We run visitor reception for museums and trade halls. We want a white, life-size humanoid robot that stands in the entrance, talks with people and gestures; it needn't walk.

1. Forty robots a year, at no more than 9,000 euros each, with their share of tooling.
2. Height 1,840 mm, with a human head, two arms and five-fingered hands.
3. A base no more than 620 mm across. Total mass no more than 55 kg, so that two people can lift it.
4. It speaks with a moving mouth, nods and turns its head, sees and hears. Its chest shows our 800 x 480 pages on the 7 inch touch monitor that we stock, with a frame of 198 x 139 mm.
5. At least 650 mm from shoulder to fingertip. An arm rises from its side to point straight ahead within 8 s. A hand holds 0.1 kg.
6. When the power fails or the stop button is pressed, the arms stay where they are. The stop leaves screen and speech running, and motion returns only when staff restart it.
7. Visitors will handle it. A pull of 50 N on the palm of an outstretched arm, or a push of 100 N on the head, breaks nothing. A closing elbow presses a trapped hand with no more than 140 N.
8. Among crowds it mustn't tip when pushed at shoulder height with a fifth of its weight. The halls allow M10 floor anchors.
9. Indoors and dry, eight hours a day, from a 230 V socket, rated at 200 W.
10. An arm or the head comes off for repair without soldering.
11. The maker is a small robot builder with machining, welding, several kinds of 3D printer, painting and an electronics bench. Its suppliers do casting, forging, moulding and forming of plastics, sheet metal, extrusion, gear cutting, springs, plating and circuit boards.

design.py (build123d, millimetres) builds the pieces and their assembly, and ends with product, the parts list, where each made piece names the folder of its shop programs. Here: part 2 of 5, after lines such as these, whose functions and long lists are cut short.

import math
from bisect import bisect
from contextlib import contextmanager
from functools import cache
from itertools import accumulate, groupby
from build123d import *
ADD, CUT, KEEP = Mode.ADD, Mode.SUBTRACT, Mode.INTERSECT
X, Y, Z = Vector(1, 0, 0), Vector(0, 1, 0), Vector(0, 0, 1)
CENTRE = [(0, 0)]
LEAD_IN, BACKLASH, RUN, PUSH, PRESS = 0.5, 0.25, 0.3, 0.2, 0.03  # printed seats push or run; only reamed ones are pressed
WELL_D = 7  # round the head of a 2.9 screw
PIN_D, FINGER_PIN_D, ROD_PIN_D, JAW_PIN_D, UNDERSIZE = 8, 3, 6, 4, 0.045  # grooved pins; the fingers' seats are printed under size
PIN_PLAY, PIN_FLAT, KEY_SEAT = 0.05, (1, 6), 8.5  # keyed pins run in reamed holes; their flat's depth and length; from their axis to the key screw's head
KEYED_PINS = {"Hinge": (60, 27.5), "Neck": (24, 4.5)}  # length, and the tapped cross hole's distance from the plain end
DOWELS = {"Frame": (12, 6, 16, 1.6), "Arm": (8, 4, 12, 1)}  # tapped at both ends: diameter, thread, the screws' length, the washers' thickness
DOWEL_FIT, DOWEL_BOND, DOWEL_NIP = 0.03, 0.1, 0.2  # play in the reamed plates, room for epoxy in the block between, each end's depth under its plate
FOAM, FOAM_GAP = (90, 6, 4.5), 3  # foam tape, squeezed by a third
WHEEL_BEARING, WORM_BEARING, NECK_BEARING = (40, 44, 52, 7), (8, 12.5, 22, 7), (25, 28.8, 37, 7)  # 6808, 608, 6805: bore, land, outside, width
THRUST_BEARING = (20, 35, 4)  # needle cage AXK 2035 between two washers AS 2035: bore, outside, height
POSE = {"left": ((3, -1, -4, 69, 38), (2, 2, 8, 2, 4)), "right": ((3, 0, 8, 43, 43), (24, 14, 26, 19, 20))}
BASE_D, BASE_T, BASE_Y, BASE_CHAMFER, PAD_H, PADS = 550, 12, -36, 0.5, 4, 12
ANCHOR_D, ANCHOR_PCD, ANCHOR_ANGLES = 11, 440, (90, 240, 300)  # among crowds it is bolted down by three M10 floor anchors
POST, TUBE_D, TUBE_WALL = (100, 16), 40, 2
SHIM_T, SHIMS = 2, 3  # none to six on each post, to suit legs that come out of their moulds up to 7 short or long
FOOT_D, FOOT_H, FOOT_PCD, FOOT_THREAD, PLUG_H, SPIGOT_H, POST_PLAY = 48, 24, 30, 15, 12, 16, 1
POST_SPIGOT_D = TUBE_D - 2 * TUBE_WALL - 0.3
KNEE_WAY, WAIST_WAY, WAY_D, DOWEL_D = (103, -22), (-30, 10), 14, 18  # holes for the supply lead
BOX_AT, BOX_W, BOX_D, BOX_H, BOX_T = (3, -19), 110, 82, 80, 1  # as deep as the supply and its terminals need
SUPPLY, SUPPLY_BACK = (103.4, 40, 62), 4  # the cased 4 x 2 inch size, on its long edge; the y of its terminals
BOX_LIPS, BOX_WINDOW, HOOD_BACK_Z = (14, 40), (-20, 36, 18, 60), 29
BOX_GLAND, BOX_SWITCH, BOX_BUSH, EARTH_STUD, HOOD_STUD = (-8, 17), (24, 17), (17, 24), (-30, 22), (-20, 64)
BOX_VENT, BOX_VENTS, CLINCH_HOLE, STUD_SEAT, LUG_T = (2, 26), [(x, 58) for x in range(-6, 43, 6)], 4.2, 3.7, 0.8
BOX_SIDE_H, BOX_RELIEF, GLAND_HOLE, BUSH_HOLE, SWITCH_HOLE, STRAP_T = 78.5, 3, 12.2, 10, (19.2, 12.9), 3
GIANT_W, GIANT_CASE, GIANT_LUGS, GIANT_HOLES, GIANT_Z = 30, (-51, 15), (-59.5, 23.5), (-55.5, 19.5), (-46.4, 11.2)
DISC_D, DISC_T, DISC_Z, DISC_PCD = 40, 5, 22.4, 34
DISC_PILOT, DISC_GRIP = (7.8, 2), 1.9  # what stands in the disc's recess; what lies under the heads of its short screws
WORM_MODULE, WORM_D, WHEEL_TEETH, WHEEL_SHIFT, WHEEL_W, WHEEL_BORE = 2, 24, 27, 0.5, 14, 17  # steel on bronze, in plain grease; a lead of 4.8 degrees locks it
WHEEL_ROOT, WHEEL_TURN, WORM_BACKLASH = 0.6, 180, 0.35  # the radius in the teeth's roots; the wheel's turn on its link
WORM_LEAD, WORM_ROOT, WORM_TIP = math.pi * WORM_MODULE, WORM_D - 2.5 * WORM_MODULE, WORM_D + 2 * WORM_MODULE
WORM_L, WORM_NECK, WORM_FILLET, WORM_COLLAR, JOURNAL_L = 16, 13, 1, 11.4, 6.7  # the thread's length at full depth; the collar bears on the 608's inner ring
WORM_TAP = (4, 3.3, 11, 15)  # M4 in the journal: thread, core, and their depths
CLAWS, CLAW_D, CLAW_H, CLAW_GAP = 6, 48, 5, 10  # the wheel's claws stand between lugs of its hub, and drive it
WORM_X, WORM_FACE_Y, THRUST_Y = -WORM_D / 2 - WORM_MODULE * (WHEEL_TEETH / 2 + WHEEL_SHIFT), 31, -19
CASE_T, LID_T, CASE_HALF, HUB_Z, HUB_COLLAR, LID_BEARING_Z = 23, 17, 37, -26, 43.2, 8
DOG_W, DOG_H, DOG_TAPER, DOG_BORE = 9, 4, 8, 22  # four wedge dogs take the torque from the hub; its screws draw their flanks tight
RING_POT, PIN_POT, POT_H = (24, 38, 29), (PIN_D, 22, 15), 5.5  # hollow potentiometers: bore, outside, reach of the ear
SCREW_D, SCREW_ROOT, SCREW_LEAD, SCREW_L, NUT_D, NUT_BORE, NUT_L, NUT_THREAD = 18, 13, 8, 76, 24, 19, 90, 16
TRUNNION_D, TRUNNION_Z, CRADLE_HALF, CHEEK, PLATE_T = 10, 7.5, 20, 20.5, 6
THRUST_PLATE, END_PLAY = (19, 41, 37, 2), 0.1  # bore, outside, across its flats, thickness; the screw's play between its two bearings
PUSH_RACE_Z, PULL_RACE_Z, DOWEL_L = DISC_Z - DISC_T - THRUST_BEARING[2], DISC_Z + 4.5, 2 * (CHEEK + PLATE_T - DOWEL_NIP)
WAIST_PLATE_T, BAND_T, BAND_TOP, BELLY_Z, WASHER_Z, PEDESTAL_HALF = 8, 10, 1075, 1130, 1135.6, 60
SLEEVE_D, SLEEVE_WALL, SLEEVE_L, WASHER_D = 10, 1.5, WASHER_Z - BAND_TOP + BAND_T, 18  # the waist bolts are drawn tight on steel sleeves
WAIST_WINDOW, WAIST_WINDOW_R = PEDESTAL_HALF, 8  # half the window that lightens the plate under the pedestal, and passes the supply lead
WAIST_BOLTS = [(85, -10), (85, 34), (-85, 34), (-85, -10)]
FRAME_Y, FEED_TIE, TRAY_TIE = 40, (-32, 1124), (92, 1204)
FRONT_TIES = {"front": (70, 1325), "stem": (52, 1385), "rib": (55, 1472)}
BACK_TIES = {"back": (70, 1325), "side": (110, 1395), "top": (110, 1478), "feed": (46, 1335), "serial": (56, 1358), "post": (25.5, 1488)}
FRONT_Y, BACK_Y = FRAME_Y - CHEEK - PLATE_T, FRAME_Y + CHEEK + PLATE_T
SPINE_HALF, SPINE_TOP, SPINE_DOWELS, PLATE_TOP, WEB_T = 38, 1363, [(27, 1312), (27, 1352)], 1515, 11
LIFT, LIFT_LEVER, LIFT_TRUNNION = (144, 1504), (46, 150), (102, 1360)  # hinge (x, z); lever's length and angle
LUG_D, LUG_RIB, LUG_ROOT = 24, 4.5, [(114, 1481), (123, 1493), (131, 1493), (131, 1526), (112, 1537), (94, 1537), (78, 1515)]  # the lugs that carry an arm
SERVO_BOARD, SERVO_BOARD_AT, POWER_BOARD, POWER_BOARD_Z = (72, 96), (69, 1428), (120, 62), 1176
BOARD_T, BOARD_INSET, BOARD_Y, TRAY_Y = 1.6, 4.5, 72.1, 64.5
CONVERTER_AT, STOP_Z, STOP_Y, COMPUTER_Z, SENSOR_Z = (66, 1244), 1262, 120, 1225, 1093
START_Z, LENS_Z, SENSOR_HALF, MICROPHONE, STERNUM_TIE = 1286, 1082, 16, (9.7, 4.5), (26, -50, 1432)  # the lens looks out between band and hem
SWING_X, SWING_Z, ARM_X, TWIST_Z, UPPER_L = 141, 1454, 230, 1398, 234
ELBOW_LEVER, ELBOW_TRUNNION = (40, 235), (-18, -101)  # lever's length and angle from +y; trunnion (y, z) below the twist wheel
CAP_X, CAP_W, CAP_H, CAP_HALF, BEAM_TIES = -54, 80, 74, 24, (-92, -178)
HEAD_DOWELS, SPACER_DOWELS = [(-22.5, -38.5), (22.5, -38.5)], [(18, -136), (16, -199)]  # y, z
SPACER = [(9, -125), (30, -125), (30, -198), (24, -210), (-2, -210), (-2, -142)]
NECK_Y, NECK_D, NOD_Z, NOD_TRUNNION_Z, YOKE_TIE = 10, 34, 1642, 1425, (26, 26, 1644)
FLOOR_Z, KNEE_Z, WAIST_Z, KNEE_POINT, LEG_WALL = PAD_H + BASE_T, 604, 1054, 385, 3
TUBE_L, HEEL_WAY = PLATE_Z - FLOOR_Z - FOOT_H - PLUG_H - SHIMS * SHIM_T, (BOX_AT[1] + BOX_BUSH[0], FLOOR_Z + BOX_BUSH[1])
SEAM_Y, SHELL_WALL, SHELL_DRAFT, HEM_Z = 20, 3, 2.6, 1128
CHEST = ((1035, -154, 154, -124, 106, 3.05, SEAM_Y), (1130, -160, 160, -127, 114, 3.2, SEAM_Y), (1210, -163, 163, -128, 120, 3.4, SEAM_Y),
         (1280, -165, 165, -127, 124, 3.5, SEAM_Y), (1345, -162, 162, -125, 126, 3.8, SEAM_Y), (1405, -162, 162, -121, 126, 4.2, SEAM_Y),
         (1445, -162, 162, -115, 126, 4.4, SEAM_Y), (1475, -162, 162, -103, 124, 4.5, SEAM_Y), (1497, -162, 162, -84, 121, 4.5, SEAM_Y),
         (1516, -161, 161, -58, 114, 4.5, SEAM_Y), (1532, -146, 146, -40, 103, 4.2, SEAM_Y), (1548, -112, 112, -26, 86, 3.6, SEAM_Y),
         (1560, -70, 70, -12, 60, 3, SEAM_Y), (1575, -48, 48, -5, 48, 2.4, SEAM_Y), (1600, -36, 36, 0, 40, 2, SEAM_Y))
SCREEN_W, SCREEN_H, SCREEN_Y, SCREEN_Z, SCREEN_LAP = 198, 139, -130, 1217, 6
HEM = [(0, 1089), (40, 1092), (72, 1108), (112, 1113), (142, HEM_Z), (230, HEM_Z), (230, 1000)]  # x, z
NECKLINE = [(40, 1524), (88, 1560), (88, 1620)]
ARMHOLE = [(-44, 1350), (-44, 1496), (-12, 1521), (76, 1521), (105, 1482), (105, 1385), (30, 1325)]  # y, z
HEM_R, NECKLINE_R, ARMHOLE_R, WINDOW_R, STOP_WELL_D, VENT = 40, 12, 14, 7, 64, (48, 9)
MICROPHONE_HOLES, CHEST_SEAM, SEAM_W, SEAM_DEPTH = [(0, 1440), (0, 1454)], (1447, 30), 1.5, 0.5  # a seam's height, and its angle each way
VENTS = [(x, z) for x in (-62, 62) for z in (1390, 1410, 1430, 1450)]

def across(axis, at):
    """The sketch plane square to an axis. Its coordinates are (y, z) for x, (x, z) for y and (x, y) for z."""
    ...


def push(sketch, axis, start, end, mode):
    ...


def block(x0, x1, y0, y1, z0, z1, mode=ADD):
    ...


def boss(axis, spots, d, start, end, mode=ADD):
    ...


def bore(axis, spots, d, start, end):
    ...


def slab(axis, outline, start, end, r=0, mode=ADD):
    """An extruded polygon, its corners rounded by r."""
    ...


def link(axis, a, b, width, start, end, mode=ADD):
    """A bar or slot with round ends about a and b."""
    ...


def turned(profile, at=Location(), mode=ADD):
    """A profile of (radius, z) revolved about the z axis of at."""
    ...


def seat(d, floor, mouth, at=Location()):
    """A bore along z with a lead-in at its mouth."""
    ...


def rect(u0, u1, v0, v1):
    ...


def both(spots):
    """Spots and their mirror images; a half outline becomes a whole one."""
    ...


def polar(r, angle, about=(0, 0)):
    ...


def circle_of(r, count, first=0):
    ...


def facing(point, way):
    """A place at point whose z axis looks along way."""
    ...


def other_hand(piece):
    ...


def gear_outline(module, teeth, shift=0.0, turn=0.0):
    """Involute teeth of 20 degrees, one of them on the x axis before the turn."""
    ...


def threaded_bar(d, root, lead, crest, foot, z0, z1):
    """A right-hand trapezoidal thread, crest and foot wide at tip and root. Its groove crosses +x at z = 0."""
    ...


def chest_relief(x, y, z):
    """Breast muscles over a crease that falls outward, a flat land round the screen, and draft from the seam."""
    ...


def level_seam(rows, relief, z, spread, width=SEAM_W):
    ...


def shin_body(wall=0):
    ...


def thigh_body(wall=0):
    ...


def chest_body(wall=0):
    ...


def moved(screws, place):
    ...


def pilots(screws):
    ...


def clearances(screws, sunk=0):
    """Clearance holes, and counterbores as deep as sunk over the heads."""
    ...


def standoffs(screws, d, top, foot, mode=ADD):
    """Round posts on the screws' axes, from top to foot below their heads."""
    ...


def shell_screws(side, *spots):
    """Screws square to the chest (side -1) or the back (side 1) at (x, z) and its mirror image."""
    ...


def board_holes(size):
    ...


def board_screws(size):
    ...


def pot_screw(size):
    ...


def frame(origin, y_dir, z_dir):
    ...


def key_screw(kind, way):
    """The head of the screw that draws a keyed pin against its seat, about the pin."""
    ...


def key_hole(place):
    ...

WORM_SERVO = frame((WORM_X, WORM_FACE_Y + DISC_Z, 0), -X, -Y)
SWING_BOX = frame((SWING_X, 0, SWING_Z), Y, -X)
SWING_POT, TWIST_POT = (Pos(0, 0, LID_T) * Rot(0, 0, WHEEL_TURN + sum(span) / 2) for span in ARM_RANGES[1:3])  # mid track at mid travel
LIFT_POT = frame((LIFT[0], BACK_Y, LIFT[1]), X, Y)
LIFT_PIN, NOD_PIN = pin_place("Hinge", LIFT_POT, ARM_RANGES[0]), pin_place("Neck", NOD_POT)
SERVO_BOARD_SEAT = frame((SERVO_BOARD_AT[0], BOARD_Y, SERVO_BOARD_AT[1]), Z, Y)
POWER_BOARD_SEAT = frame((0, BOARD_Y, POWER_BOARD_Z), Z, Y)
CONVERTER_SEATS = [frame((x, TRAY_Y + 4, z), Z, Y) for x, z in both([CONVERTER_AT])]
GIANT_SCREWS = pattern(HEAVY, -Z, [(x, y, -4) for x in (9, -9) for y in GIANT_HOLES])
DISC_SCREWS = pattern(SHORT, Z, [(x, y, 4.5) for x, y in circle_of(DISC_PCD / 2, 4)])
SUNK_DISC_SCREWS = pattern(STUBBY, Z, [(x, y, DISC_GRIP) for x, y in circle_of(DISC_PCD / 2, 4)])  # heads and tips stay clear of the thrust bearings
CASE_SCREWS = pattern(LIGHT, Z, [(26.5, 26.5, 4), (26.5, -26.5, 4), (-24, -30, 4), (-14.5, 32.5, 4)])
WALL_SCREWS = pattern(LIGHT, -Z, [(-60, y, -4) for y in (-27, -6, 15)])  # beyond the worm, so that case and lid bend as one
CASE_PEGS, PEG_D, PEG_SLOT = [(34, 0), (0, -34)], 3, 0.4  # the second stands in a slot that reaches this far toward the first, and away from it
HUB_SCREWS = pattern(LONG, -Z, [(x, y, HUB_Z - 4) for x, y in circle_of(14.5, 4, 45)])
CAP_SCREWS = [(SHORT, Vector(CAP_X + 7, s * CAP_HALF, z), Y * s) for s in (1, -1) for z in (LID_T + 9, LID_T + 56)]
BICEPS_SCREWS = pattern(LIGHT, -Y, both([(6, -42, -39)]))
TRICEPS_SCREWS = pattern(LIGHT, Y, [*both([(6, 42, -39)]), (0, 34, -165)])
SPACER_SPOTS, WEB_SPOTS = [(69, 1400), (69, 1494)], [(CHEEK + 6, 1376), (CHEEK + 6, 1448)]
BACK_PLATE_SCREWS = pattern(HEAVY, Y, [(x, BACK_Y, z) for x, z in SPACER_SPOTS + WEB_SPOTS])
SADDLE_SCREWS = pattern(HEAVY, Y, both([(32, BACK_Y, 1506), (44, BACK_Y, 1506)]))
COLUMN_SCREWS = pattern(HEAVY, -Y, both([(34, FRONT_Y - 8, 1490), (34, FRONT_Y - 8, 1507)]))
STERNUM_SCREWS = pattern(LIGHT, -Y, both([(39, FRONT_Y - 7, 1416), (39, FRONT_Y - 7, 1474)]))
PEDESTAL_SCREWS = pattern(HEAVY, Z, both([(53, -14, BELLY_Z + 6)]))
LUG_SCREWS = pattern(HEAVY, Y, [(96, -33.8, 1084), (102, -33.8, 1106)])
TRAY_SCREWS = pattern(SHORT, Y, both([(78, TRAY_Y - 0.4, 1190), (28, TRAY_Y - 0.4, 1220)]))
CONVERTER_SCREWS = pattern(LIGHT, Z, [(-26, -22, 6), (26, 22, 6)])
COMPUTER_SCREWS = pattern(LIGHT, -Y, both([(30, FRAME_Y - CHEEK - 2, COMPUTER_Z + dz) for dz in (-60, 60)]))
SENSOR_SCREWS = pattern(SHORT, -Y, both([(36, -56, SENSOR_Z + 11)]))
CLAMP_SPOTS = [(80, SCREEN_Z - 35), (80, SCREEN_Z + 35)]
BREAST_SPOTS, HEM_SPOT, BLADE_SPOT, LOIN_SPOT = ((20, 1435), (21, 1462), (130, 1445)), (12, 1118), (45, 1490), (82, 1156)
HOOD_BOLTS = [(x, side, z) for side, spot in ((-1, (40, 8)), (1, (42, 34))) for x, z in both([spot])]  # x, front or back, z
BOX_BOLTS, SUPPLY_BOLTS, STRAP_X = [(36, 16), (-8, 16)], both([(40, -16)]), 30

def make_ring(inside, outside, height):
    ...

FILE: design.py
def make_stop_button():
    with BuildPart() as button:  # for a panel hole of 22 (IEC 60947-5-1)
        turned([(0, -34), (10, -34), (10, -14), (11, -14), (11, 0), (14.5, 0), (14.5, 6), (9, 6), (9, 13), (17, 13), (17, 18), (11, 22), (0, 23)])
    return button.part


def make_start_button():
    with BuildPart() as button:  # for a panel hole of 7
        turned([(0, -18), (3, -18), (3, -8), (3.5, -8), (3.5, 0), (5, 0), (5, 2), (3, 2), (3, 8), (0, 8)])
    return button.part


def make_sensor():
    with BuildPart() as sensor:
        slab("y", both([(33, -SENSOR_HALF), (26, SENSOR_HALF)]), -4, 16, r=2)
        slab("y", rect(-40, 40, 7, 15), -2, 0, r=3)
        boss("y", [(0, LENS_Z - SENSOR_Z)], 8, -6, -4)
        clearances(moved(SENSOR_SCREWS, Pos(0, 54, -SENSOR_Z)))
    return sensor.part


def make_microphone():
    with BuildPart() as capsule:
        boss("z", CENTRE, MICROPHONE[0], -MICROPHONE[1], 0)
    return capsule.part


def make_supply():
    length, depth, height = SUPPLY
    front = SUPPLY_BACK - depth
    with BuildPart() as supply:
        block(-length / 2, length / 2, front + 3, SUPPLY_BACK, 0, height)
        for z in range(15, height - 2, 4):
            block(-22, 38, front, front + 3, z, z + 2.5)
        slab("z", rect(1, 15, front - 2.5, front + 5), 14, height - 1, r=2.5)
        bore("y", [(8, 37)], 4, front - 2.5, front + 2)
        bore("z", SUPPLY_BOLTS, 3, 0, 6)
    return supply.part


def make_gland():
    with BuildPart() as gland:
        turned([(3.3, -8), (6, -8), (6, 5.5), (8.35, 5.5), (8.35, 16), (6, 22), (3.3, 22)])
        slab("z", circle_of(8.65, 6), 0, 3.5)
        bore("z", CENTRE, 6.6, -8, 22)
    return gland.part


def make_rocker():
    with BuildPart() as switch:
        block(-3.9, 3.9, -2.4, 2.4, -17.1, -11)
        block(-9.5, 9.5, -6.35, 6.35, -11, 0)
        block(-10.5, 10.5, -7.5, 7.5, 0, 2)
        slab("y", [(-8.3, 2), (8.3, 2), (8.3, 5.1), (-8.3, 3)], -5, 5)
    return switch.part


def make_grommet():
    with BuildPart() as grommet:
        turned([(3, -3), (5, -3), (5.8, -BOX_T), (5, -BOX_T), (5, 0), (6.5, 0), (6.5, 2), (3, 2)])
    return grommet.part


def make_tie_mount():
    with BuildPart() as mount:
        block(-6.25, 6.25, -6.25, 6.25, 0, 1)
        block(-3, 3, -4.5, 4.5, 1, 4.5)
        block(-3, 3, -2.5, 2.5, 1, 3, CUT)
    return mount.part


def make_camera():
    with BuildPart() as camera:
        turned([(0, -13), (5.5, -13), (5.5, 12.6), (2.5, 13.4), (2.5, 12.6), (0, 12.6)])
        block(-2.7, 2.7, -1.6, 1.6, -13, -10, CUT)  # JST SH socket
    return camera.part


def make_speaker():
    with BuildPart() as speaker:
        turned([(0, 0), (11, 0), (11, 3), (20, 6), (20, 8), (17, 8), (6, 5.5), (0, 6.5)])
    return speaker.part


def make_board(size):
    with BuildPart() as board:
        block(-size[0] / 2, size[0] / 2, -size[1] / 2, size[1] / 2, 0, BOARD_T)
        bore("z", board_holes(size), 3.2, 0, BOARD_T)
    return board.part


# ---------------------------------------------------------------- Base and legs

def foot_holes():
    return [(x + u, y + v) for x, y in both([POST]) for u, v in circle_of(FOOT_PCD / 2, 4, 45)]


def anchor_holes():
    return [polar(ANCHOR_PCD / 2, angle, (0, BASE_Y)) for angle in ANCHOR_ANGLES]


def under_box(spots):
    return [(BOX_AT[0] + x, BOX_AT[1] + y) for x, y in spots]


def make_base():
    with BuildPart() as base:
        boss("z", [(0, BASE_Y)], BASE_D, 0, BASE_T)
        chamfer(base.edges().filter_by(GeomType.CIRCLE), BASE_CHAMFER)
        for x, y in foot_holes():
            turned([(0, 0), (9, 0), (4.5, 4.5), (4.5, BASE_T), (0, BASE_T)], Pos(x, y, 0), CUT)
        bore("z", under_box([*BOX_BOLTS, EARTH_STUD]), 4, 0, BASE_T)
        bore("z", under_box(SUPPLY_BOLTS), 12, 0, BASE_T)  # room for the heads under the box
        for x, y in anchor_holes():
            seat(ANCHOR_D, 0, BASE_T, Pos(x, y, 0))
    return base.part


def post_end(d, height):
    """A steel end with a spigot that is welded into the leg tube."""
    r, top = POST_SPIGOT_D / 2, height + SPIGOT_H
    turned([(0, 0), (d / 2, 0), (d / 2, height), (r, height), (r, top - 1), (r - 1, top), (0, top)])


def make_post_foot():
    with BuildPart() as foot:
        post_end(FOOT_D, FOOT_H)
        for x, y in circle_of(FOOT_PCD / 2, 4, 45):
            turned([(0, 0), (4, 0), (4, FOOT_THREAD), (3.4, FOOT_THREAD), (3.4, FOOT_THREAD + 3), (0, FOOT_THREAD + 5)], Pos(x, y, 0), CUT)
    return foot.part


def make_post_plug():
    with BuildPart() as plug:
        post_end(TUBE_D, PLUG_H)
        bore("z", CENTRE, 10, 0, PLUG_H + SPIGOT_H)
    return plug.part


def make_leg_tube():
    return make_ring(TUBE_D - 2 * TUBE_WALL, TUBE_D, TUBE_L)


def make_post_shim():
    return make_ring(11, TUBE_D, SHIM_T)


def make_left_shin():
    with BuildPart() as shin:
        add(shin_body())
        add(shin_body(LEG_WALL), mode=CUT)
        bore("z", [POST], FOOT_D + POST_PLAY, FLOOR_Z - 1, FLOOR_Z + 8)
        bore("z", [POST], TUBE_D + POST_PLAY, KNEE_Z - 8, KNEE_Z + 1)
        bore("z", [KNEE_WAY], WAY_D, KNEE_Z - 8, KNEE_Z + 1)
    return shin.part


def make_right_shin():
    with BuildPart() as shin:
        add(other_hand(make_left_shin()))
        bore("x", [HEEL_WAY], WAY_D, -82, -58)
    return shin.part


def pelvis_body(wall=0):
    with BuildPart() as pelvis:
        add(thigh_body(wall))
        split(bisect_by=Plane.YZ)
        mirror(about=Plane.YZ)
    return pelvis.part


def make_pelvis():
    with BuildPart() as pelvis:
        add(pelvis_body())
        add(pelvis_body(LEG_WALL), mode=CUT)
        for z in (KNEE_Z, WAIST_Z):
            bore("z", both([POST]), TUBE_D + POST_PLAY, z - 8, z + 8)
        bore("z", both([KNEE_WAY]), DOWEL_D, KNEE_Z - 1, KNEE_Z + 8)
        bore("z", [WAIST_WAY], WAY_D, WAIST_Z - 8, WAIST_Z + 1)
    return pelvis.part


def make_knee_dowel():
    r, head, catch = WAY_D / 2 - 0.15, DOWEL_D / 2 - 0.2, -LEG_WALL - 0.3
    with BuildPart() as dowel:  # snaps into the shin, clocks it to the thigh and lines the lead's hole
        turned([(5, -8), (r - 0.3, -8), (r + 0.55, catch), (r, catch), (r, 0), (head, 0), (head, 5), (head - 1, 7), (5, 7)])
        for turn in (0, 90):
            with Locations(Pos(0, 0, -3) * Rot(0, 0, turn)):
                Box(DOWEL_D, 2, 10, mode=CUT)
    return dowel.part


def waist_outline(inset):
    """The waist as four arcs, which a laser cuts as such."""
    with BuildSketch() as outline:
        with Locations((0, 250)):
            Circle(340 - inset)
        with Locations((0, -250)):
            Circle(340 - inset, mode=KEEP)
        fillet(outline.vertices().filter_by(lambda v: abs(v.Y) < 1), 86 - inset)
    return outline.sketch


def make_waist_plate():
    with BuildPart() as plate:
        extrude(waist_outline(2), WAIST_PLATE_T)
        bore("z", both([POST]), 11, 0, WAIST_PLATE_T)
        slab("z", rect(-WAIST_WINDOW, WAIST_WINDOW, -WAIST_WINDOW, WAIST_WINDOW), 0, WAIST_PLATE_T, r=WAIST_WINDOW_R, mode=CUT)
        bore("z", WAIST_BOLTS, 6, 0, WAIST_PLATE_T)
    return plate.part


def make_waist_band():
    with BuildPart() as band:
        extrude(waist_outline(0), BAND_T)
        bore("z", both([POST]), 20, 0, BAND_T)
        bore("z", [WAIST_WAY], WAY_D + 2, 0, BAND_T)
        bore("z", WAIST_BOLTS, SLEEVE_D + RUN, 0, BAND_T)
    return band.part


def make_waist_sleeve():
    return make_ring(SLEEVE_D - 2 * SLEEVE_WALL, SLEEVE_D, SLEEVE_L)


def folded(axis, path, start, end):
    """A strip of the foot box's sheet along the middle line path, bent at one thickness."""
    with BuildSketch(across(axis, start)) as section:
        with BuildLine():
            FilletPolyline(*path, radius=1.5 * BOX_T)
        trace(line_width=BOX_T)
    push(section, axis, start, end, ADD)


def make_box_tray():
    x, y, z = (BOX_W - BOX_T) / 2, BOX_D / 2 - 1.5 * BOX_T, BOX_T / 2
    with BuildPart() as tray:
        folded("y", [(-x, BOX_SIDE_H), (-x, z), (x, z), (x, BOX_SIDE_H)], BOX_RELIEF - y, y - BOX_RELIEF)
        folded("x", [(-y, BOX_LIPS[0]), (-y, z), (y, z), (y, BOX_LIPS[1])], BOX_RELIEF - x, x - BOX_RELIEF)
        bore("z", [*BOX_BOLTS, EARTH_STUD], 4.5, 0, BOX_T)
        bore("z", SUPPLY_BOLTS, 3.4, 0, BOX_T)
        bore("y", [BOX_GLAND], GLAND_HOLE, y - 1, y + 1)
        with Locations((BOX_SWITCH[0], y, BOX_SWITCH[1])):
            Box(SWITCH_HOLE[0], 2, SWITCH_HOLE[1], mode=CUT)
        bore("x", [BOX_BUSH], BUSH_HOLE, -x - 1, 1 - x)
        for u, side, v in HOOD_BOLTS:
            bore("y", [(u, v)], CLINCH_HOLE, side * (y - 1), side * (y + 1))
    return tray.part


def make_box_hood():
    y, z = (BOX_D - BOX_T) / 2, BOX_H - BOX_T / 2
    with BuildPart() as hood:
        folded("x", [(-y, 1), (-y, z), (y, z), (y, HOOD_BACK_Z)], -BOX_W / 2, BOX_W / 2)
        slab("y", rect(*BOX_WINDOW), -y - 1, 1 - y, mode=CUT)
        bore("z", both([(STRAP_X, 0)]), 4.5, z - 1, z + 1)
        bore("y", [HOOD_STUD], 4.5, y - 1, y + 1)
        with Locations(*[(u, y, v) for u, v in BOX_VENTS]):
            Box(BOX_VENT[0], 2, BOX_VENT[1], mode=CUT)
        for u, side, v in HOOD_BOLTS:
            bore("y", [(u, v)], 3.6, side * (y - 1), side * (y + 1))
    return hood.part


def make_box_strap():
    with BuildPart() as strap:
        link("z", (-STRAP_X, 0), (STRAP_X, 0), 16, 0, STRAP_T)
        bore("z", both([(STRAP_X, 0)]), 4.5, 0, STRAP_T)
    return strap.part


# ---------------------------------------------------------------- Waist and torso

def tie_bridge(place):
    """A bridge for a cable tie on the face z = 0; the loom lies over it along y."""
    with BuildPart(mode=Mode.PRIVATE) as bridge:
        block(-3, 3, -6, 6, -0.5, 4.5)
        block(-3, 3, -2.5, 2.5, 0, 2.2, CUT)
    add(bridge.part.moved(place))


def tie_slots(place):
    """Two slots for a cable tie through the plate under z = 0; the loom lies between them along y."""
    with Locations(place * Pos(-5, 0, -PLATE_T / 2), place * Pos(5, 0, -PLATE_T / 2)):
        Box(2.6, 5, PLATE_T, mode=CUT)


def dowel_thread(kind):
    """Diameter, core and depth of a dowel's threads."""
    _, d, length, _ = DOWELS[kind]
    return d, {4: 3.3, 6: 5}[d], length + 1


def make_dowel(kind):
    """It runs through a block and the plates on both its sides, and bears their shear; a screw in each end keeps the plate on."""
    r, half, (d, core, depth) = DOWELS[kind][0] / 2, DOWEL_L / 2, dowel_thread(kind)
    end = [(0, half - depth - 4), (core / 2, half - depth - 4 + 0.3 * core), (core / 2, half - depth), (d / 2, half - depth), (d / 2, half),
           (r - LEAD_IN, half), (r, half - LEAD_IN)]
    with BuildPart() as dowel:
        turned([*[(u, -z) for u, z in end], *end[::-1]])
    return dowel.part


def make_pedestal():
    with BuildPart() as pedestal:  # the waist is rigid
        slab("z", rect(-PEDESTAL_HALF, PEDESTAL_HALF, -60, 60), BAND_TOP, BELLY_Z, r=4)
        slab("z", rect(-46, 46, -44, 54), BAND_TOP, BELLY_Z, r=6, mode=CUT)
        block(-44, 44, -60, -54, BAND_TOP, SENSOR_Z + SENSOR_HALF + 3, CUT)
        slab("y", both([(34.3, BAND_TOP), (26.5, SENSOR_Z + SENSOR_HALF + 0.5)]), -55, -43, mode=CUT)
        block(-44, -16, 53, 60, BAND_TOP, BELLY_Z - 12, CUT)
        slab("x", [(-59, BELLY_Z), (-118, BELLY_Z), (-118, 1112), (-59, 1116)], -19, 19)  # tongue for the chest's hem
        standoffs(shell_screws(-1, HEM_SPOT), 9, SHELL_WALL + 0.1, 14)
        tie_bridge(frame((FEED_TIE[0], 60, FEED_TIE[1]), Z, Y))
        pilots(shell_screws(-1, HEM_SPOT) + PEDESTAL_SCREWS + SENSOR_SCREWS)
    return pedestal.part


@cache
def make_waist_block():
    with BuildPart() as part:
        slab("z", [(PEDESTAL_HALF + 0.3, -42), (119, -42), (124, 0), (118, 40), (96, 60), (PEDESTAL_HALF + 0.3, 60)], BAND_TOP, BELLY_Z, r=5)
        bore("z", WAIST_BOLTS[:2], SLEEVE_D + RUN, BAND_TOP, BELLY_Z)
        clearances(LUG_SCREWS, 100)
    return part.part


@cache
def make_waist_lug():
    with BuildPart() as lug:
        slab("y", [(65, BAND_TOP + 4), (65, BAND_TOP), (112, BAND_TOP), (120, 1146)], -50, -42)
        fillet(lug.edges().filter_by(Axis.Y).sort_by(Axis.Z)[-1], 14)
        chamfer([e for e in lug.faces().sort_by(Axis.Y)[0].edges() if e.center().Z > BAND_TOP + 3], 1.5)
        pilots(LUG_SCREWS)
    return lug.part


def make_belly_frame():
    front, back = FRAME_Y - CHEEK, FRAME_Y + CHEEK
    with BuildPart() as belly:
        slab("z", both([(90, -24), (104, -10), (104, back)]), BELLY_Z, BELLY_Z + 8)
        slab("y", both([(104, BELLY_Z), (104, 1262), (92, 1274)]), back - 6, back)
        block(-SPINE_HALF, SPINE_HALF, front, back, BELLY_Z, SPINE_TOP)
        for half, z0, z1 in ((22, 1146, 1218), (22, 1226, 1292), (12, 1302, SPINE_TOP - 10)):
            slab("y", rect(-half, half, z0, z1), front, back - 6, r=5, mode=CUT)
        for x in (-70, 64):
            slab("x", [(-22, BELLY_Z + 8), (back - 6, BELLY_Z + 8), (back - 6, 1262), (24, 1170)], x, x + 6)
        bore("z", WAIST_BOLTS, SLEEVE_D + RUN, BELLY_Z, BELLY_Z + 8)
        bore("z", WAIST_BOLTS, WASHER_D + 1, WASHER_Z, BELLY_Z + 8)
        clearances(PEDESTAL_SCREWS, 3)
        bore("z", [(0, -8)], WAY_D, BELLY_Z, BELLY_Z + 8)
        bore("y", both(SPINE_DOWELS), DOWELS["Frame"][0] + DOWEL_BOND, front, back)
        pilots(TRAY_SCREWS + COMPUTER_SCREWS)
    return belly.part


def shoulder_plate(y0, y1):
    """The lug is a deep gusset, ribbed at its root."""
    slab("y", [(CHEEK, SPINE_TOP + 6), (12, SPINE_TOP), (12, 1299), (92, 1299), (114, 1340), (114, PLATE_TOP), (CHEEK, PLATE_TOP)], y0, y1, r=4)
    bore("y", SPINE_DOWELS, DOWELS["Frame"][0] + DOWEL_FIT, y0, y1)
    slab("y", [*LUG_ROOT, (90, 1484)], y0, y1 + LUG_RIB)
    slab("y", [LUG_ROOT[2], polar(LUG_D / 2 - 0.1, -90, LIFT), polar(LUG_D / 2 - 0.1, 60, LIFT), LUG_ROOT[3]], y0, y1)
    boss("y", [LIFT], LUG_D, y0, y1)
    seat(PIN_D, y0, y1, facing((LIFT[0], 0, LIFT[1]), Y))
    bore("y", [LIFT_TRUNNION], TRUNNION_D + RUN, y0, y1)
    bore("y", [(72, 1446)], 34, y0, y1)


@cache
def make_front_plate():
    with BuildPart() as plate:
        shoulder_plate(FRONT_Y, FRONT_Y + PLATE_T)
        boss("y", SPACER_SPOTS, 14, FRONT_Y, FRAME_Y + CHEEK)
        block(CHEEK, CHEEK + WEB_T, FRONT_Y, FRAME_Y + CHEEK, SPINE_TOP + RUN, NOD_TRUNNION_Z + 32)  # this web makes one beam of both plates
        bore("y", [polar(LIFT_LEVER[0], LIFT_LEVER[1] + POSE["left"][0][0], LIFT)], PIN_D + 1, FRONT_Y, FRAME_Y)  # the piston's pin goes in here
        bore("x", [(FRAME_Y, NOD_TRUNNION_Z)], TRUNNION_D + RUN, CHEEK, CHEEK + WEB_T)
        link("y", (34, 1490), (34, 1507), 11, FRONT_Y, FRONT_Y + 10)
        for x, z in FRONT_TIES.values():
            tie_slots(frame((x, FRONT_Y, z), Z, -Y))
        pilots(BACK_PLATE_SCREWS + COLUMN_SCREWS[:2] + STERNUM_SCREWS[:2])
    return plate.part


@cache
def make_back_plate():
    board, shell = moved(board_screws(SERVO_BOARD), SERVO_BOARD_SEAT), shell_screws(1, BLADE_SPOT)[:1]
    with BuildPart() as plate:
        shoulder_plate(BACK_Y - PLATE_T, BACK_Y)
        link("y", LIFT, (LIFT[0] - PIN_POT[2], LIFT[1]), 8, BACK_Y, BACK_Y + LUG_RIB, CUT)  # room for the potentiometer's ear
        standoffs(board, 7, BOARD_T, 9)
        boss("y", [(BLADE_SPOT[0], BLADE_SPOT[1] - 1)], 14, BACK_Y, shell[0][1].Y - 7)
        standoffs(shell, 9, SHELL_WALL + 0.17, 14)
        for x, z in BACK_TIES.values():
            tie_bridge(frame((x, BACK_Y, z), Z, Y))
        pilots(board + shell + moved(pot_screw(PIN_POT), LIFT_POT))
        clearances(BACK_PLATE_SCREWS + SADDLE_SCREWS[:2])
    return plate.part


def microphone_seats():
    """Each capsule lies close behind its hole in the chest."""
    return [facing(point + Y * (SHELL_WALL + 1), way) for _, point, way in shell_screws(-1, *MICROPHONE_HOLES)]


def make_sternum():
    screws, r = shell_screws(-1, *BREAST_SPOTS), (MICROPHONE[0] + PUSH) / 2
    with BuildPart() as sternum:
        for side in (1, -1):
            slab("x", [(FRONT_Y, 1410), (FRONT_Y, 1480), (-94, 1464), (-106, 1428)], side * 26, side * 31)
            block(side * 26, side * 45, FRONT_Y - 7, FRONT_Y, 1410, 1480)
            link("z", (side * 30, -96), (side * 121, -85), 11, 1437, 1448)
            link("z", (side * 29, -40), (side * 100, -86), 5, 1437, 1448)
        slab("x", [(-90, 1464), (-98, 1466), (-110, 1428), (-100, 1428)], -28, 28)
        standoffs(screws, 8, SHELL_WALL + 0.2, 19)
        for place in microphone_seats():
            turned(rect(0, r + 1.5, -12, 0), place)
            turned([(0, -25), (3.5, -25), (3.5, -MICROPHONE[1]), (r, -MICROPHONE[1]), (r, 1), (0, 1)], place, CUT)
        tie_bridge(frame(STERNUM_TIE, Z, -X))
        pilots(screws)
        clearances(STERNUM_SCREWS)
    return sternum.part

def make_tray():
    board, shell = moved(board_screws(POWER_BOARD), POWER_BOARD_SEAT), shell_screws(1, LOIN_SPOT)
    converters = [screw for place in CONVERTER_SEATS for screw in moved(CONVERTER_SCREWS, place)]
    with BuildPart() as tray:
        slab("y", both([(100, 1142), (100, 1274), (32, 1274), (26, START_Z + 11)]), FRAME_Y + CHEEK, TRAY_Y, r=4)
        standoffs(board, 7, BOARD_T, 10)
        standoffs(converters, 8, 6, 11)
        boss("y", both([(LOIN_SPOT[0] - 1, LOIN_SPOT[1])]), 14, TRAY_Y, shell[0][1].Y - 7)
        standoffs(shell, 9, SHELL_WALL + 0.17, 14)
        block(-24, 24, TRAY_Y, STOP_Y, STOP_Z - 18, START_Z + 8)
        block(-20, 20, TRAY_Y, STOP_Y - 4, STOP_Z - 18, START_Z + 8, CUT)
        bore("y", [(0, START_Z)], 7.3, STOP_Y - 4, STOP_Y)
        bore("y", [(0, STOP_Z)], 22.4, STOP_Y - 4, STOP_Y)
        tie_bridge(frame((TRAY_TIE[0], TRAY_Y, TRAY_TIE[1]), X, Y))
        pilots(board + shell + converters)
        clearances(TRAY_SCREWS, 1)
    return tray.part


def screen_window():
    w, h = SCREEN_W / 2 - SCREEN_LAP, SCREEN_H / 2 - SCREEN_LAP
    return rect(-w, w, SCREEN_Z - h, SCREEN_Z + h)


def torso_shell(side):
    """The formed half on the front (-1) or back (1), with its neckline and armholes routed."""
    add(chest_body())
    add(chest_body(SHELL_WALL), mode=CUT)
    block(-200, 200, SEAM_Y + side * 0.4, -side * 200, 1000, 1700, CUT)
    slab("y", both(NECKLINE), -200, 200, r=NECKLINE_R, mode=CUT)
    for way in (1, -1):
        slab("x", ARMHOLE, way * 110, way * 200, r=ARMHOLE_R, mode=CUT)


def make_chest():
    with BuildPart() as chest:
        torso_shell(-1)
        slab("y", both(HEM), -200, 200, r=HEM_R, mode=CUT)
        slab("y", screen_window(), -200, 0, r=WINDOW_R, mode=CUT)
        bore("y", MICROPHONE_HOLES, 3.3, -200, 0)
        level_seam(CHEST, chest_relief, *CHEST_SEAM)
        clearances(shell_screws(-1, *BREAST_SPOTS) + shell_screws(-1, HEM_SPOT))
    return chest.part


def make_back():
    with BuildPart() as back:
        torso_shell(1)
        block(-200, 200, -200, 200, 1000, HEM_Z, CUT)
        bore("y", [(0, STOP_Z)], STOP_WELL_D, 0, 200)
        for x, z in VENTS:
            link("y", (x - VENT[0] / 2, z), (x + VENT[0] / 2, z), VENT[1], 0, 200, CUT)
        clearances(shell_screws(1, BLADE_SPOT) + shell_screws(1, LOIN_SPOT))
    return back.part


def make_screen_clamp():
    with BuildPart() as clamp:
        slab("z", [(-7, 22), (14, 22), (14, SHELL_WALL + FOAM_GAP), (20, SHELL_WALL + FOAM_GAP), (20, 26), (-7, 26)], -45, 45)
        bore("y", [(0, z - SCREEN_Z) for _, z in CLAMP_SPOTS], 4.5, 22, 26)
    return clamp.part


# ---------------------------------------------------------------- Worm boxes and pistons

def disc_flange(screws=DISC_SCREWS, thickness=4.5):
    """The flange that sits on a giant servo's disc, with a pilot in the disc's recess."""
    r, depth = DISC_PILOT[0] / 2, DISC_PILOT[1]
    turned([(0, -depth), (r - LEAD_IN, -depth), (r, LEAD_IN - depth), (r, 0), (DISC_D / 2, 0), (DISC_D / 2, thickness), (0, thickness)])
    clearances(screws)


def worm_thread():
    """The thread's width at its crest and at its foot."""
    thick, flank = WORM_LEAD / 2 + BACKLASH - WORM_BACKLASH, 2 * WORM_MODULE * math.tan(math.radians(20))
    return thick - flank, thick + 1.25 * flank


def worm_chamfer(d, side):
    """The point (radius, z) at diameter d on the chamfer that ends the thread toward the flange (-1) or the journal (1)."""
    return d / 2, WORM_FACE_Y + side * (WORM_L + WORM_TIP - d) / 2


def make_worm():
    shoulder, journal, (tap, core, tapped, drilled) = WORM_FACE_Y - THRUST_Y, WORM_BEARING[0] / 2, WORM_TAP
    end, neck, collar = shoulder + JOURNAL_L, worm_chamfer(WORM_NECK, -1), worm_chamfer(WORM_COLLAR, 1)
    thread = threaded_bar(WORM_TIP, WORM_ROOT, WORM_LEAD, *worm_thread(), -17, 17)
    with BuildPart() as worm:
        add(Pos(0, 0, WORM_FACE_Y) * Rot(0, 0, -90) * thread)
        turned([(0, neck[1]), neck, *[worm_chamfer(WORM_TIP + 2, side) for side in (-1, 1)], collar, (0, collar[1])], Rot(0, 0, 20), KEEP)
        disc_flange(SUNK_DISC_SCREWS, DISC_GRIP)
        boss("z", CENTRE, WORM_NECK, DISC_GRIP, neck[1])
        fillet([e for e in worm.edges().filter_by(GeomType.CIRCLE) if e.arc_center == Z * DISC_GRIP and e.radius < DISC_PCD / 2], WORM_FILLET)
        turned([(0, collar[1]), collar, (collar[0], shoulder), (journal, shoulder), (journal, end - LEAD_IN), (journal - LEAD_IN, end), (0, end)])
        turned([(0, -drilled), (core / 2, 0.3 * core - drilled), (core / 2, -tapped), (tap / 2, -tapped), (tap / 2, 0), (0, 0)], Pos(0, 0, end), CUT)
    return worm.part


def dog_cross(height):
    """Two crossed wedges that stand on the plane of the hub's end."""
    r, top = WHEEL_BEARING[0] / 2 + 1, DOG_W / 2 - height * math.tan(math.radians(DOG_TAPER))
    with BuildPart() as cross:
        for axis in "xy":
            slab(axis, both([(DOG_W / 2, HUB_Z), (top, HUB_Z + height)]), -r, r)
    return cross.part


def hub_seat(place=Location()):
    """The recess that centres a link on a worm wheel's hub, and the dogs that stand in it."""
    with BuildPart(mode=Mode.PRIVATE) as dogs:
        add(dog_cross(DOG_H))
        turned(rect(DOG_BORE / 2, WHEEL_BEARING[0] / 2 + 0.8, HUB_Z, HUB_Z + DOG_H), mode=KEEP)
    seat(WHEEL_BEARING[0] + 0.1, HUB_Z, HUB_Z + 2, place)
    add(dogs.part.moved(place))


def claw_gaps(width, z0, z1, lead=0):
    """Crossed bars where the wheel's claws leave room; lead chamfers their upper edges."""
    with BuildPart(mode=Mode.PRIVATE) as bar:
        block(-CLAW_D, CLAW_D, -width / 2, width / 2, z0, z1)
        if lead:
            chamfer(bar.edges().filter_by(Axis.X).group_by(Axis.Z)[-1], lead)
    with BuildPart(mode=Mode.PRIVATE) as bars:
        for k in range(CLAWS // 2):
            add(Rot(0, 0, 360 * k / CLAWS) * bar.part)
    return bars.part


def make_worm_wheel():
    """A bronze rim. Its claws stand on the hub's ledge, and the lid's bearing on its collar."""
    twist, half = math.degrees(WHEEL_W / (WORM_D * WHEEL_TEETH)), WHEEL_W / 2
    collar, foot = HUB_COLLAR / 2, -half - CLAW_H
    teeth = gear_outline(WORM_MODULE, WHEEL_TEETH, WHEEL_SHIFT, 90)
    teeth = teeth.fillet_2d(WHEEL_ROOT, [v for v in teeth.vertices() if Vector(v).length < WORM_MODULE * WHEEL_TEETH / 2])
    with BuildPart() as wheel:
        loft([Pos(0, 0, s * half) * Rot(0, 0, s * twist) * teeth for s in (-1, 1)], ruled=True)
        turned([(0, foot), (CLAW_D / 2, foot), (CLAW_D / 2, 0), (collar, 0), (collar, LID_BEARING_Z), (0, LID_BEARING_Z)])
        seat(WHEEL_BEARING[0], LID_BEARING_Z, foot)
        add(claw_gaps(CLAW_GAP, foot, -half), mode=CUT)
    return wheel.part


def make_wheel_hub():
    hub, tail, way = (WHEEL_BEARING[0] - PUSH) / 2, (RING_POT[0] - PUSH) / 2, WHEEL_BORE / 2
    collar, rim, ledge = HUB_COLLAR / 2, CLAW_D / 2, -WHEEL_W / 2 - CLAW_H
    with BuildPart() as part:
        add(claw_gaps(CLAW_GAP - RUN, ledge, ledge + CLAW_H - RUN, LEAD_IN))
        boss("z", CENTRE, CLAW_D, ledge, 0, KEEP)
        turned([(0, HUB_Z), (hub - LEAD_IN, HUB_Z), (hub, HUB_Z + LEAD_IN), (hub, -14), (collar, -14), (collar, -13.5), (rim, -13.5), (rim, ledge),
                (hub, ledge), (hub, 14.5), (hub - LEAD_IN, 15), (tail, 15), (tail, 22.5), (tail - LEAD_IN, 23), (0, 23)])
        turned([(0, HUB_Z), (way + 2, HUB_Z), (way, HUB_Z + 3), (way, 21), (way + 1, 23), (0, 23)], mode=CUT)
        block(-8, 8, RING_POT[0] / 2 - PIN_FLAT[0], tail + 1, LID_T, 23, CUT)  # the potentiometer's flat lies on this one
        add(dog_cross(DOG_H + LEAD_IN), mode=CUT)
        pilots(HUB_SCREWS)
    return part.part


def worm_housing(z0, z1):
    slab("z", rect(-59, CASE_HALF, -CASE_HALF, CASE_HALF), z0, z1, r=15)
    slab("z", rect(-65, -30, -CASE_HALF, CASE_HALF), z0, z1, r=3)


def worm_room():
    """The room for wheel, worm, disc and bearings, which case and lid share."""
    r, end = (WHEEL_BEARING[2] + PUSH) / 2, (WORM_BEARING[2] + PUSH) / 2
    near, far = THRUST_Y + PUSH / 2, THRUST_Y - WORM_BEARING[3] - PUSH / 2
    turned([(0, -CASE_T), (23.5, -CASE_T), (23.5, -21), (r, -21), (r, -9), (r + 1, -8), (31, -8), (31, 7.6), (r + LEAD_IN, 7.6), (r, 8.2), (r, 15),
            (22.6, 15), (22.6, 15.6), (13, 15.6), (13, LID_T), (0, LID_T)], mode=CUT)
    turned([(0, -31.5), (9.5, -31.5), (9.5, far), (end, far), (end, near), (9.5, near), (9.5, -16.7), (15, -16.7), (15, 23.2), (21.2, 23.2),
            (21.2, 37.4), (0, 37.4)], frame((WORM_X, 0, 0), X, Y), CUT)


@cache
def make_twist_case():
    lugs = WORM_FACE_Y + DISC_Z
    with BuildPart() as case:
        worm_housing(-CASE_T, 0)
        block(-65, 21, 30, lugs, -CASE_T, 0)
        block(-65, 21, 37.4, lugs, 0, GIANT_W / 2)
        block(WORM_X - GIANT_CASE[1] - 0.4, WORM_X - GIANT_CASE[0] + 0.4, 37.4, lugs, -GIANT_W / 2 - 0.3, GIANT_W / 2, CUT)
        for x, y in CASE_PEGS:
            turned([(0, 0), (PEG_D / 2, 0), (PEG_D / 2, 3 - LEAD_IN), (PEG_D / 2 - LEAD_IN, 3), (0, 3)], Pos(x, y, 0))
        worm_room()
        pilots(CASE_SCREWS + moved(GIANT_SCREWS, WORM_SERVO))
        clearances(WALL_SCREWS, CASE_T)
        link("y", (-16, -16), (-2, -16), 2.5, -CASE_HALF, 1.5 - CASE_HALF, CUT)
        bore("y", [(8, -16), (20, -6)], 2.5, -CASE_HALF, 2 - CASE_HALF)
    return case.part


@cache
def make_swing_case():
    hinge, eye = [(z - SWING_Z, SWING_X - x) for x, z in (LIFT, polar(*LIFT_LEVER, LIFT))]
    y0, y1 = FRAME_Y - CRADLE_HALF, FRAME_Y + CRADLE_HALF
    with BuildPart() as case:
        add(make_twist_case())
        slab("y", [(32, -CASE_T), (hinge[0] - 7, -CASE_T), (hinge[0] + 9, hinge[1] - 4), (hinge[0], 0), (32, 0)], y0, y1)
        block(21, 34, 31, y1, -CASE_T, 0)
        boss("y", [hinge], 22, y0, y1)
        link("y", hinge, eye, 18, FRAME_Y - 15, FRAME_Y + 15)
        block(eye[0] - 30, eye[0] + 12, FRAME_Y - 6.3, FRAME_Y + 6.3, eye[1] - 15, eye[1] + 12, CUT)
        seat(PIN_D, y0, y1, facing((hinge[0], 0, hinge[1]), Y))
        key_hole(SWING_BOX.inverse() * LIFT_PIN * key_screw("Hinge", X))
        bore("y", [eye], PIN_D + RUN, y0, y1)
    return case.part


@cache
def make_swing_lid(pot=SWING_POT):
    with BuildPart() as lid:
        worm_housing(0, LID_T)
        worm_room()
        block(-65, -20, 23.2, CASE_HALF, 0, LID_T, CUT)
        bore("z", CASE_PEGS[:1], PEG_D + RUN, 0, 3.5)
        link("z", polar(PEG_SLOT, 45, CASE_PEGS[1]), polar(-PEG_SLOT, 45, CASE_PEGS[1]), PEG_D + RUN, 0, 3.5, CUT)
        clearances(CASE_SCREWS, LID_T)
        pilots(WALL_SCREWS + moved(pot_screw(RING_POT), pot))
    return lid.part


@cache
def make_shoulder_bracket():
    """The twist box's lid, with the flange that the swing wheel turns."""
    rise, face = SWING_Z - TWIST_Z, SWING_X + CASE_T + 1 - ARM_X
    hub = Pos(-ARM_X, 0, -TWIST_Z) * SWING_BOX
    with BuildPart() as bracket:
        slab("x", [(-CASE_HALF + 3, LID_T), (23, LID_T), (23, 24), (34, 34), (34, rise + 35), (-CASE_HALF + 3, rise + 35)], face, CAP_X)
        fillet(bracket.edges().filter_by(Axis.X).group_by(Axis.Z)[-1], 14)
        add(make_swing_lid(TWIST_POT))
        for side in (1, -1):  # gussets carry the arm across the worm's pocket
            slab("y", [(CAP_X, LID_T), (-21, LID_T), (-21, LID_T + 3), (CAP_X, rise + 6)], side * 15, side * (CAP_HALF - 3 - RUN))
        bore("y", [((face + CAP_X) / 2, z) for z in (rise - 20, rise + 6)], 3.5, -CASE_HALF, 8 - CASE_HALF)
        for _, p, way in CAP_SCREWS:
            block(CAP_X, CAP_X + 12, way.Y * 12, way.Y * (CAP_HALF - 3), max(p.Z - 10, LID_T) if p.Z < rise else p.Z - 3.5, p.Z + 4)
        slab("y", [(CAP_X, 38), (-24, 46), (-24, 51), (-36, 51), (-42, 46), (CAP_X, 46)], -3, 3)  # the loom is tied to this bar
        hub_seat(hub)
        turned([(0, HUB_Z), (9, HUB_Z), (9, HUB_Z - 10), (0, HUB_Z - 10)], hub, CUT)
        clearances(moved(HUB_SCREWS, hub), 20)
        pilots(CAP_SCREWS)
    return bracket.part


def make_shoulder_cap():
    """A slotted quarter dome that covers the bracket's gussets and the loom."""
    def dome(inset):
        with BuildPart(mode=Mode.PRIVATE) as quarter:
            with BuildSketch(Plane.XZ):
                RectangleRounded(2 * (CAP_W - inset), 2 * (CAP_H - inset), CAP_H - 4 - inset)
            extrude(amount=CAP_HALF - inset, both=True)
            fillet([e for f in quarter.faces().filter_by(Axis.Y) for e in f.edges()], 9 - inset)
        return quarter.part

    with BuildPart() as cap:
        add(dome(0))
        add(dome(3), mode=CUT)
        block(0, CAP_W, -CAP_HALF, CAP_HALF, 0, CAP_H, KEEP)
        with BuildSketch(across("y", -CAP_HALF)) as slots:
            for r, first, sweep_by, width in ((57, 18, 42, 8), (40, 27, 30, 11)):
                with BuildLine(mode=Mode.PRIVATE):
                    arc = CenterArc((4, 0), r, first, sweep_by)
                SlotArc(arc, width)
            with Locations((20, 12)):
                Circle(5)
        push(slots, "y", -CAP_HALF, CAP_HALF, CUT)
        block(33, 47, -CAP_HALF, CAP_HALF, 0, 8, CUT)  # way for the twist servo's leads
        block(47, 4 - CAP_X, -CAP_HALF, CAP_HALF, 0, 2, CUT)  # room for the potentiometer's ear
        clearances(moved(CAP_SCREWS, Pos(-CAP_X, 0, -LID_T)))
    return cap.part


def thrust_outline(play=0):
    _, outside, flats, _ = THRUST_PLATE
    with BuildSketch(mode=Mode.PRIVATE) as outline:
        Circle((outside + play) / 2)
        Rectangle(flats + play, 2 * outside, mode=KEEP)
    return outline.sketch


def make_thrust_plate():
    """It bridges the servo's case from cheek to cheek, under the bearing that takes the screw's push."""
    with BuildPart() as plate:
        extrude(thrust_outline(), THRUST_PLATE[3])
        bore("z", CENTRE, THRUST_PLATE[0], 0, THRUST_PLATE[3])
    return plate.part


@cache
def make_cradle_cheek():
    """Half of a servo's cradle. Its bridge reaches over one thrust bearing, and its rail carries the other's plate,
    so that the screw's pull and push both go to the trunnion and not into the servo."""
    flange, disc, plate = (z - TRUNNION_Z for z in (PULL_RACE_Z, DISC_Z - DISC_T - 0.6, PUSH_RACE_Z))
    lip, end, race = flange + THRUST_BEARING[2] + END_PLAY, GIANT_LUGS[1] + 1, (THRUST_BEARING[1] + PUSH) / 2
    with BuildPart() as cheek:
        slab("z", rect(4, CRADLE_HALF, GIANT_LUGS[0] - 1, GIANT_LUGS[1] + 1), -TRUNNION_Z, TRUNNION_Z, r=3)
        slab("x", both([(21, -TRUNNION_Z), (9, -TRUNNION_Z - 6)]), GIANT_W / 2 + 0.2, CRADLE_HALF)
        block(0, GIANT_W / 2 + 0.2, GIANT_CASE[0] - 0.3, GIANT_CASE[1] + 0.3, -TRUNNION_Z, TRUNNION_Z, CUT)
        slab("x", both([(end, GIANT_Z[1] + 0.5 - TRUNNION_Z), (end, lip + 2), (18, lip + 8)]), 8, CRADLE_HALF)
        block(CRADLE_HALF, CRADLE_HALF + 0.3, -10, 10, lip, lip + 8)
        turned([(0, plate), (race, plate), (race, plate + 1.5), (race + RUN, plate + 2), (race + RUN, disc), (DISC_D / 2 + 0.6, disc),
                (DISC_D / 2 + 0.6, flange + 0.6), (race + RUN, flange + 2), (race, flange + 2.5), (race, lip),
                (NUT_D / 2 + 0.6, lip), (NUT_D / 2 + 0.6, lip + 8), (0, lip + 8)], mode=CUT)
        block(GIANT_W / 2, CRADLE_HALF, -9, 9, disc, flange + 2, CUT)
        extrude(Pos(0, 0, plate - THRUST_PLATE[3]) * thrust_outline(PUSH), THRUST_PLATE[3] + PUSH, mode=CUT)
        r = TRUNNION_D / 2
        turned([(0, 0), (7, 0), (7, 0.3), (r, 0.3), (r, 5.7), (r - LEAD_IN, 6.2), (0, 6.2)], facing((CRADLE_HALF, 0, 0), X))
        bore("z", [(9, y) for y in GIANT_HOLES], 3.1, -TRUNNION_Z, 5.5)
    return cheek.part


def make_piston_screw():
    r, tip = (THRUST_BEARING[0] - PUSH) / 2, SCREW_ROOT / 2 - PUSH
    with BuildPart() as screw:
        disc_flange(SUNK_DISC_SCREWS)
        for _, p, _ in SUNK_DISC_SCREWS:  # the heads' pockets open to the rim
            link("z", (p.X, p.Y), (2 * p.X, 2 * p.Y), WELL_D, p.Z, p.Z + 3, CUT)
        turned([(0, 4), (r, 4), (r, 7.8), (r - LEAD_IN, 8.3), (0, 8.3)])
        add(threaded_bar(SCREW_D, SCREW_ROOT, SCREW_LEAD, 3, 4.4, 3, SCREW_L))
        turned([(tip, 0), (r, tip - r), (r, 0)], Pos(0, 0, SCREW_L) * Rot(0, 0, 20), CUT)  # chamfered to under the root
    return screw.part


def make_keyed_pin(kind):
    """A hinge's pin. A screw across it keys it to its link; the potentiometer's rotor slides on its flat."""
    (length, cross), r = KEYED_PINS[kind], (PIN_D - PIN_PLAY) / 2
    with BuildPart() as pin:
        turned([(0, 0), (r - LEAD_IN, 0), (r, LEAD_IN), (r, length - LEAD_IN), (r - LEAD_IN, length), (0, length)])
        block(-r, r, PIN_D / 2 - PIN_FLAT[0], PIN_D, length - PIN_FLAT[1], length, CUT)
        bore("x", [(0, cross)], 3, -PIN_D, PIN_D)
    return pin.part


def nut_thread(mouth):
    """The thread for a piston's screw, countersunk past its root at both ends."""
    r = NUT_BORE / 2
    add(threaded_bar(SCREW_D + 0.5, SCREW_ROOT + 0.5, SCREW_LEAD, 3.4, 4.8, mouth - 1, mouth + NUT_THREAD + 1), mode=CUT)
    for z, inward in ((mouth, 1), (mouth + NUT_THREAD, -1)):
        turned([(0, 0), (r, 0), (0, inward * r)], Pos(0, 0, z) * Rot(0, 0, 20), CUT)


def make_piston_nut():
    with BuildPart() as nut:
        turned([(0, -NUT_L), (NUT_D / 2, -NUT_L), (NUT_D / 2, -22), (5.5, -10), (0, -10)])
        link("x", (0, 0), (0, -12), 16, -6, 6)
        bore("z", CENTRE, NUT_BORE, NUT_THREAD - NUT_L, -22)
        bore("y", [(0, -28)], 6, -NUT_D, NUT_D)  # lets powder and air out
        bore("x", CENTRE, PIN_D - PRESS, -6, 6)
        nut_thread(-NUT_L)
    return nut.part


# ---------------------------------------------------------------- Upper arm, about the twist wheel

def make_arm_head():
    with BuildPart() as head:
        slab("z", rect(-CHEEK - PLATE_T, CHEEK + PLATE_T, -31, 31), HUB_Z - 4, HUB_Z + 2, r=8)
        for side in (1, -1):
            slab("z", both([(CHEEK, side * 14.5), (CHEEK, side * 31), (12, side * 38)]), -45, HUB_Z - 4)
            block(-CHEEK, CHEEK, side * 5, side * 15, -37, HUB_Z - 4)
        hub_seat()
        bore("z", CENTRE, 19, -37, HUB_Z)
        slab("y", both([(DOG_BORE / 2, HUB_Z), (16, HUB_Z - 4)]), -5, 5, mode=CUT)  # the loom turns out here
        bore("x", HEAD_DOWELS, DOWELS["Arm"][0] + DOWEL_BOND, -CHEEK, CHEEK)
        clearances(HUB_SCREWS)
        standoffs(HUB_SCREWS, 8, -8, 0, CUT)
        pilots(BICEPS_SCREWS + TRICEPS_SCREWS[:2])
    return head.part


def make_arm_beam():
    half = PLATE_T / 2
    with BuildPart() as beam:
        slab("x", [(-31, HUB_Z - 4), (31, HUB_Z - 4), (30, -203), (13, -UPPER_L), (-13, -UPPER_L), (-16, -170), (-32, -112)], -half, half, r=3)
        boss("x", [(0, -UPPER_L)], 27, -half, half)
        link("x", (0, -56), (0, -20), 16, -half, half, CUT)  # way for the loom
        for z in BEAM_TIES:
            tie_slots(frame((half, 0, z), Z, X))
        seat(PIN_D, -half, half, facing((0, 0, -UPPER_L), X))
        bore("x", [ELBOW_TRUNNION], TRUNNION_D + RUN, -half, half)
        bore("x", [(0, PIN_POT[2] - UPPER_L)], 1.7, -half, half)
        for kind, spots in (("Arm", HEAD_DOWELS), ("Frame", SPACER_DOWELS)):
            bore("x", spots, DOWELS[kind][0] + DOWEL_FIT, -half, half)
    return beam.part


def make_arm_spacer():
    """A long block between the beams. It keeps them from shearing past each other, and so carries the twist drive's torque."""
    with BuildPart() as spacer:
        slab("x", SPACER, -CHEEK, CHEEK, r=3)
        for side in (1, -1):  # room for the looms' ties
            block(side * (CHEEK - 2.4), side * CHEEK, -3, 8, BEAM_TIES[1] - 3.5, BEAM_TIES[1] + 3.5, CUT)
        bore("x", SPACER_DOWELS, DOWELS["Frame"][0] + DOWEL_BOND, -CHEEK, CHEEK)
        pilots(TRICEPS_SCREWS[2:])
    return spacer.part
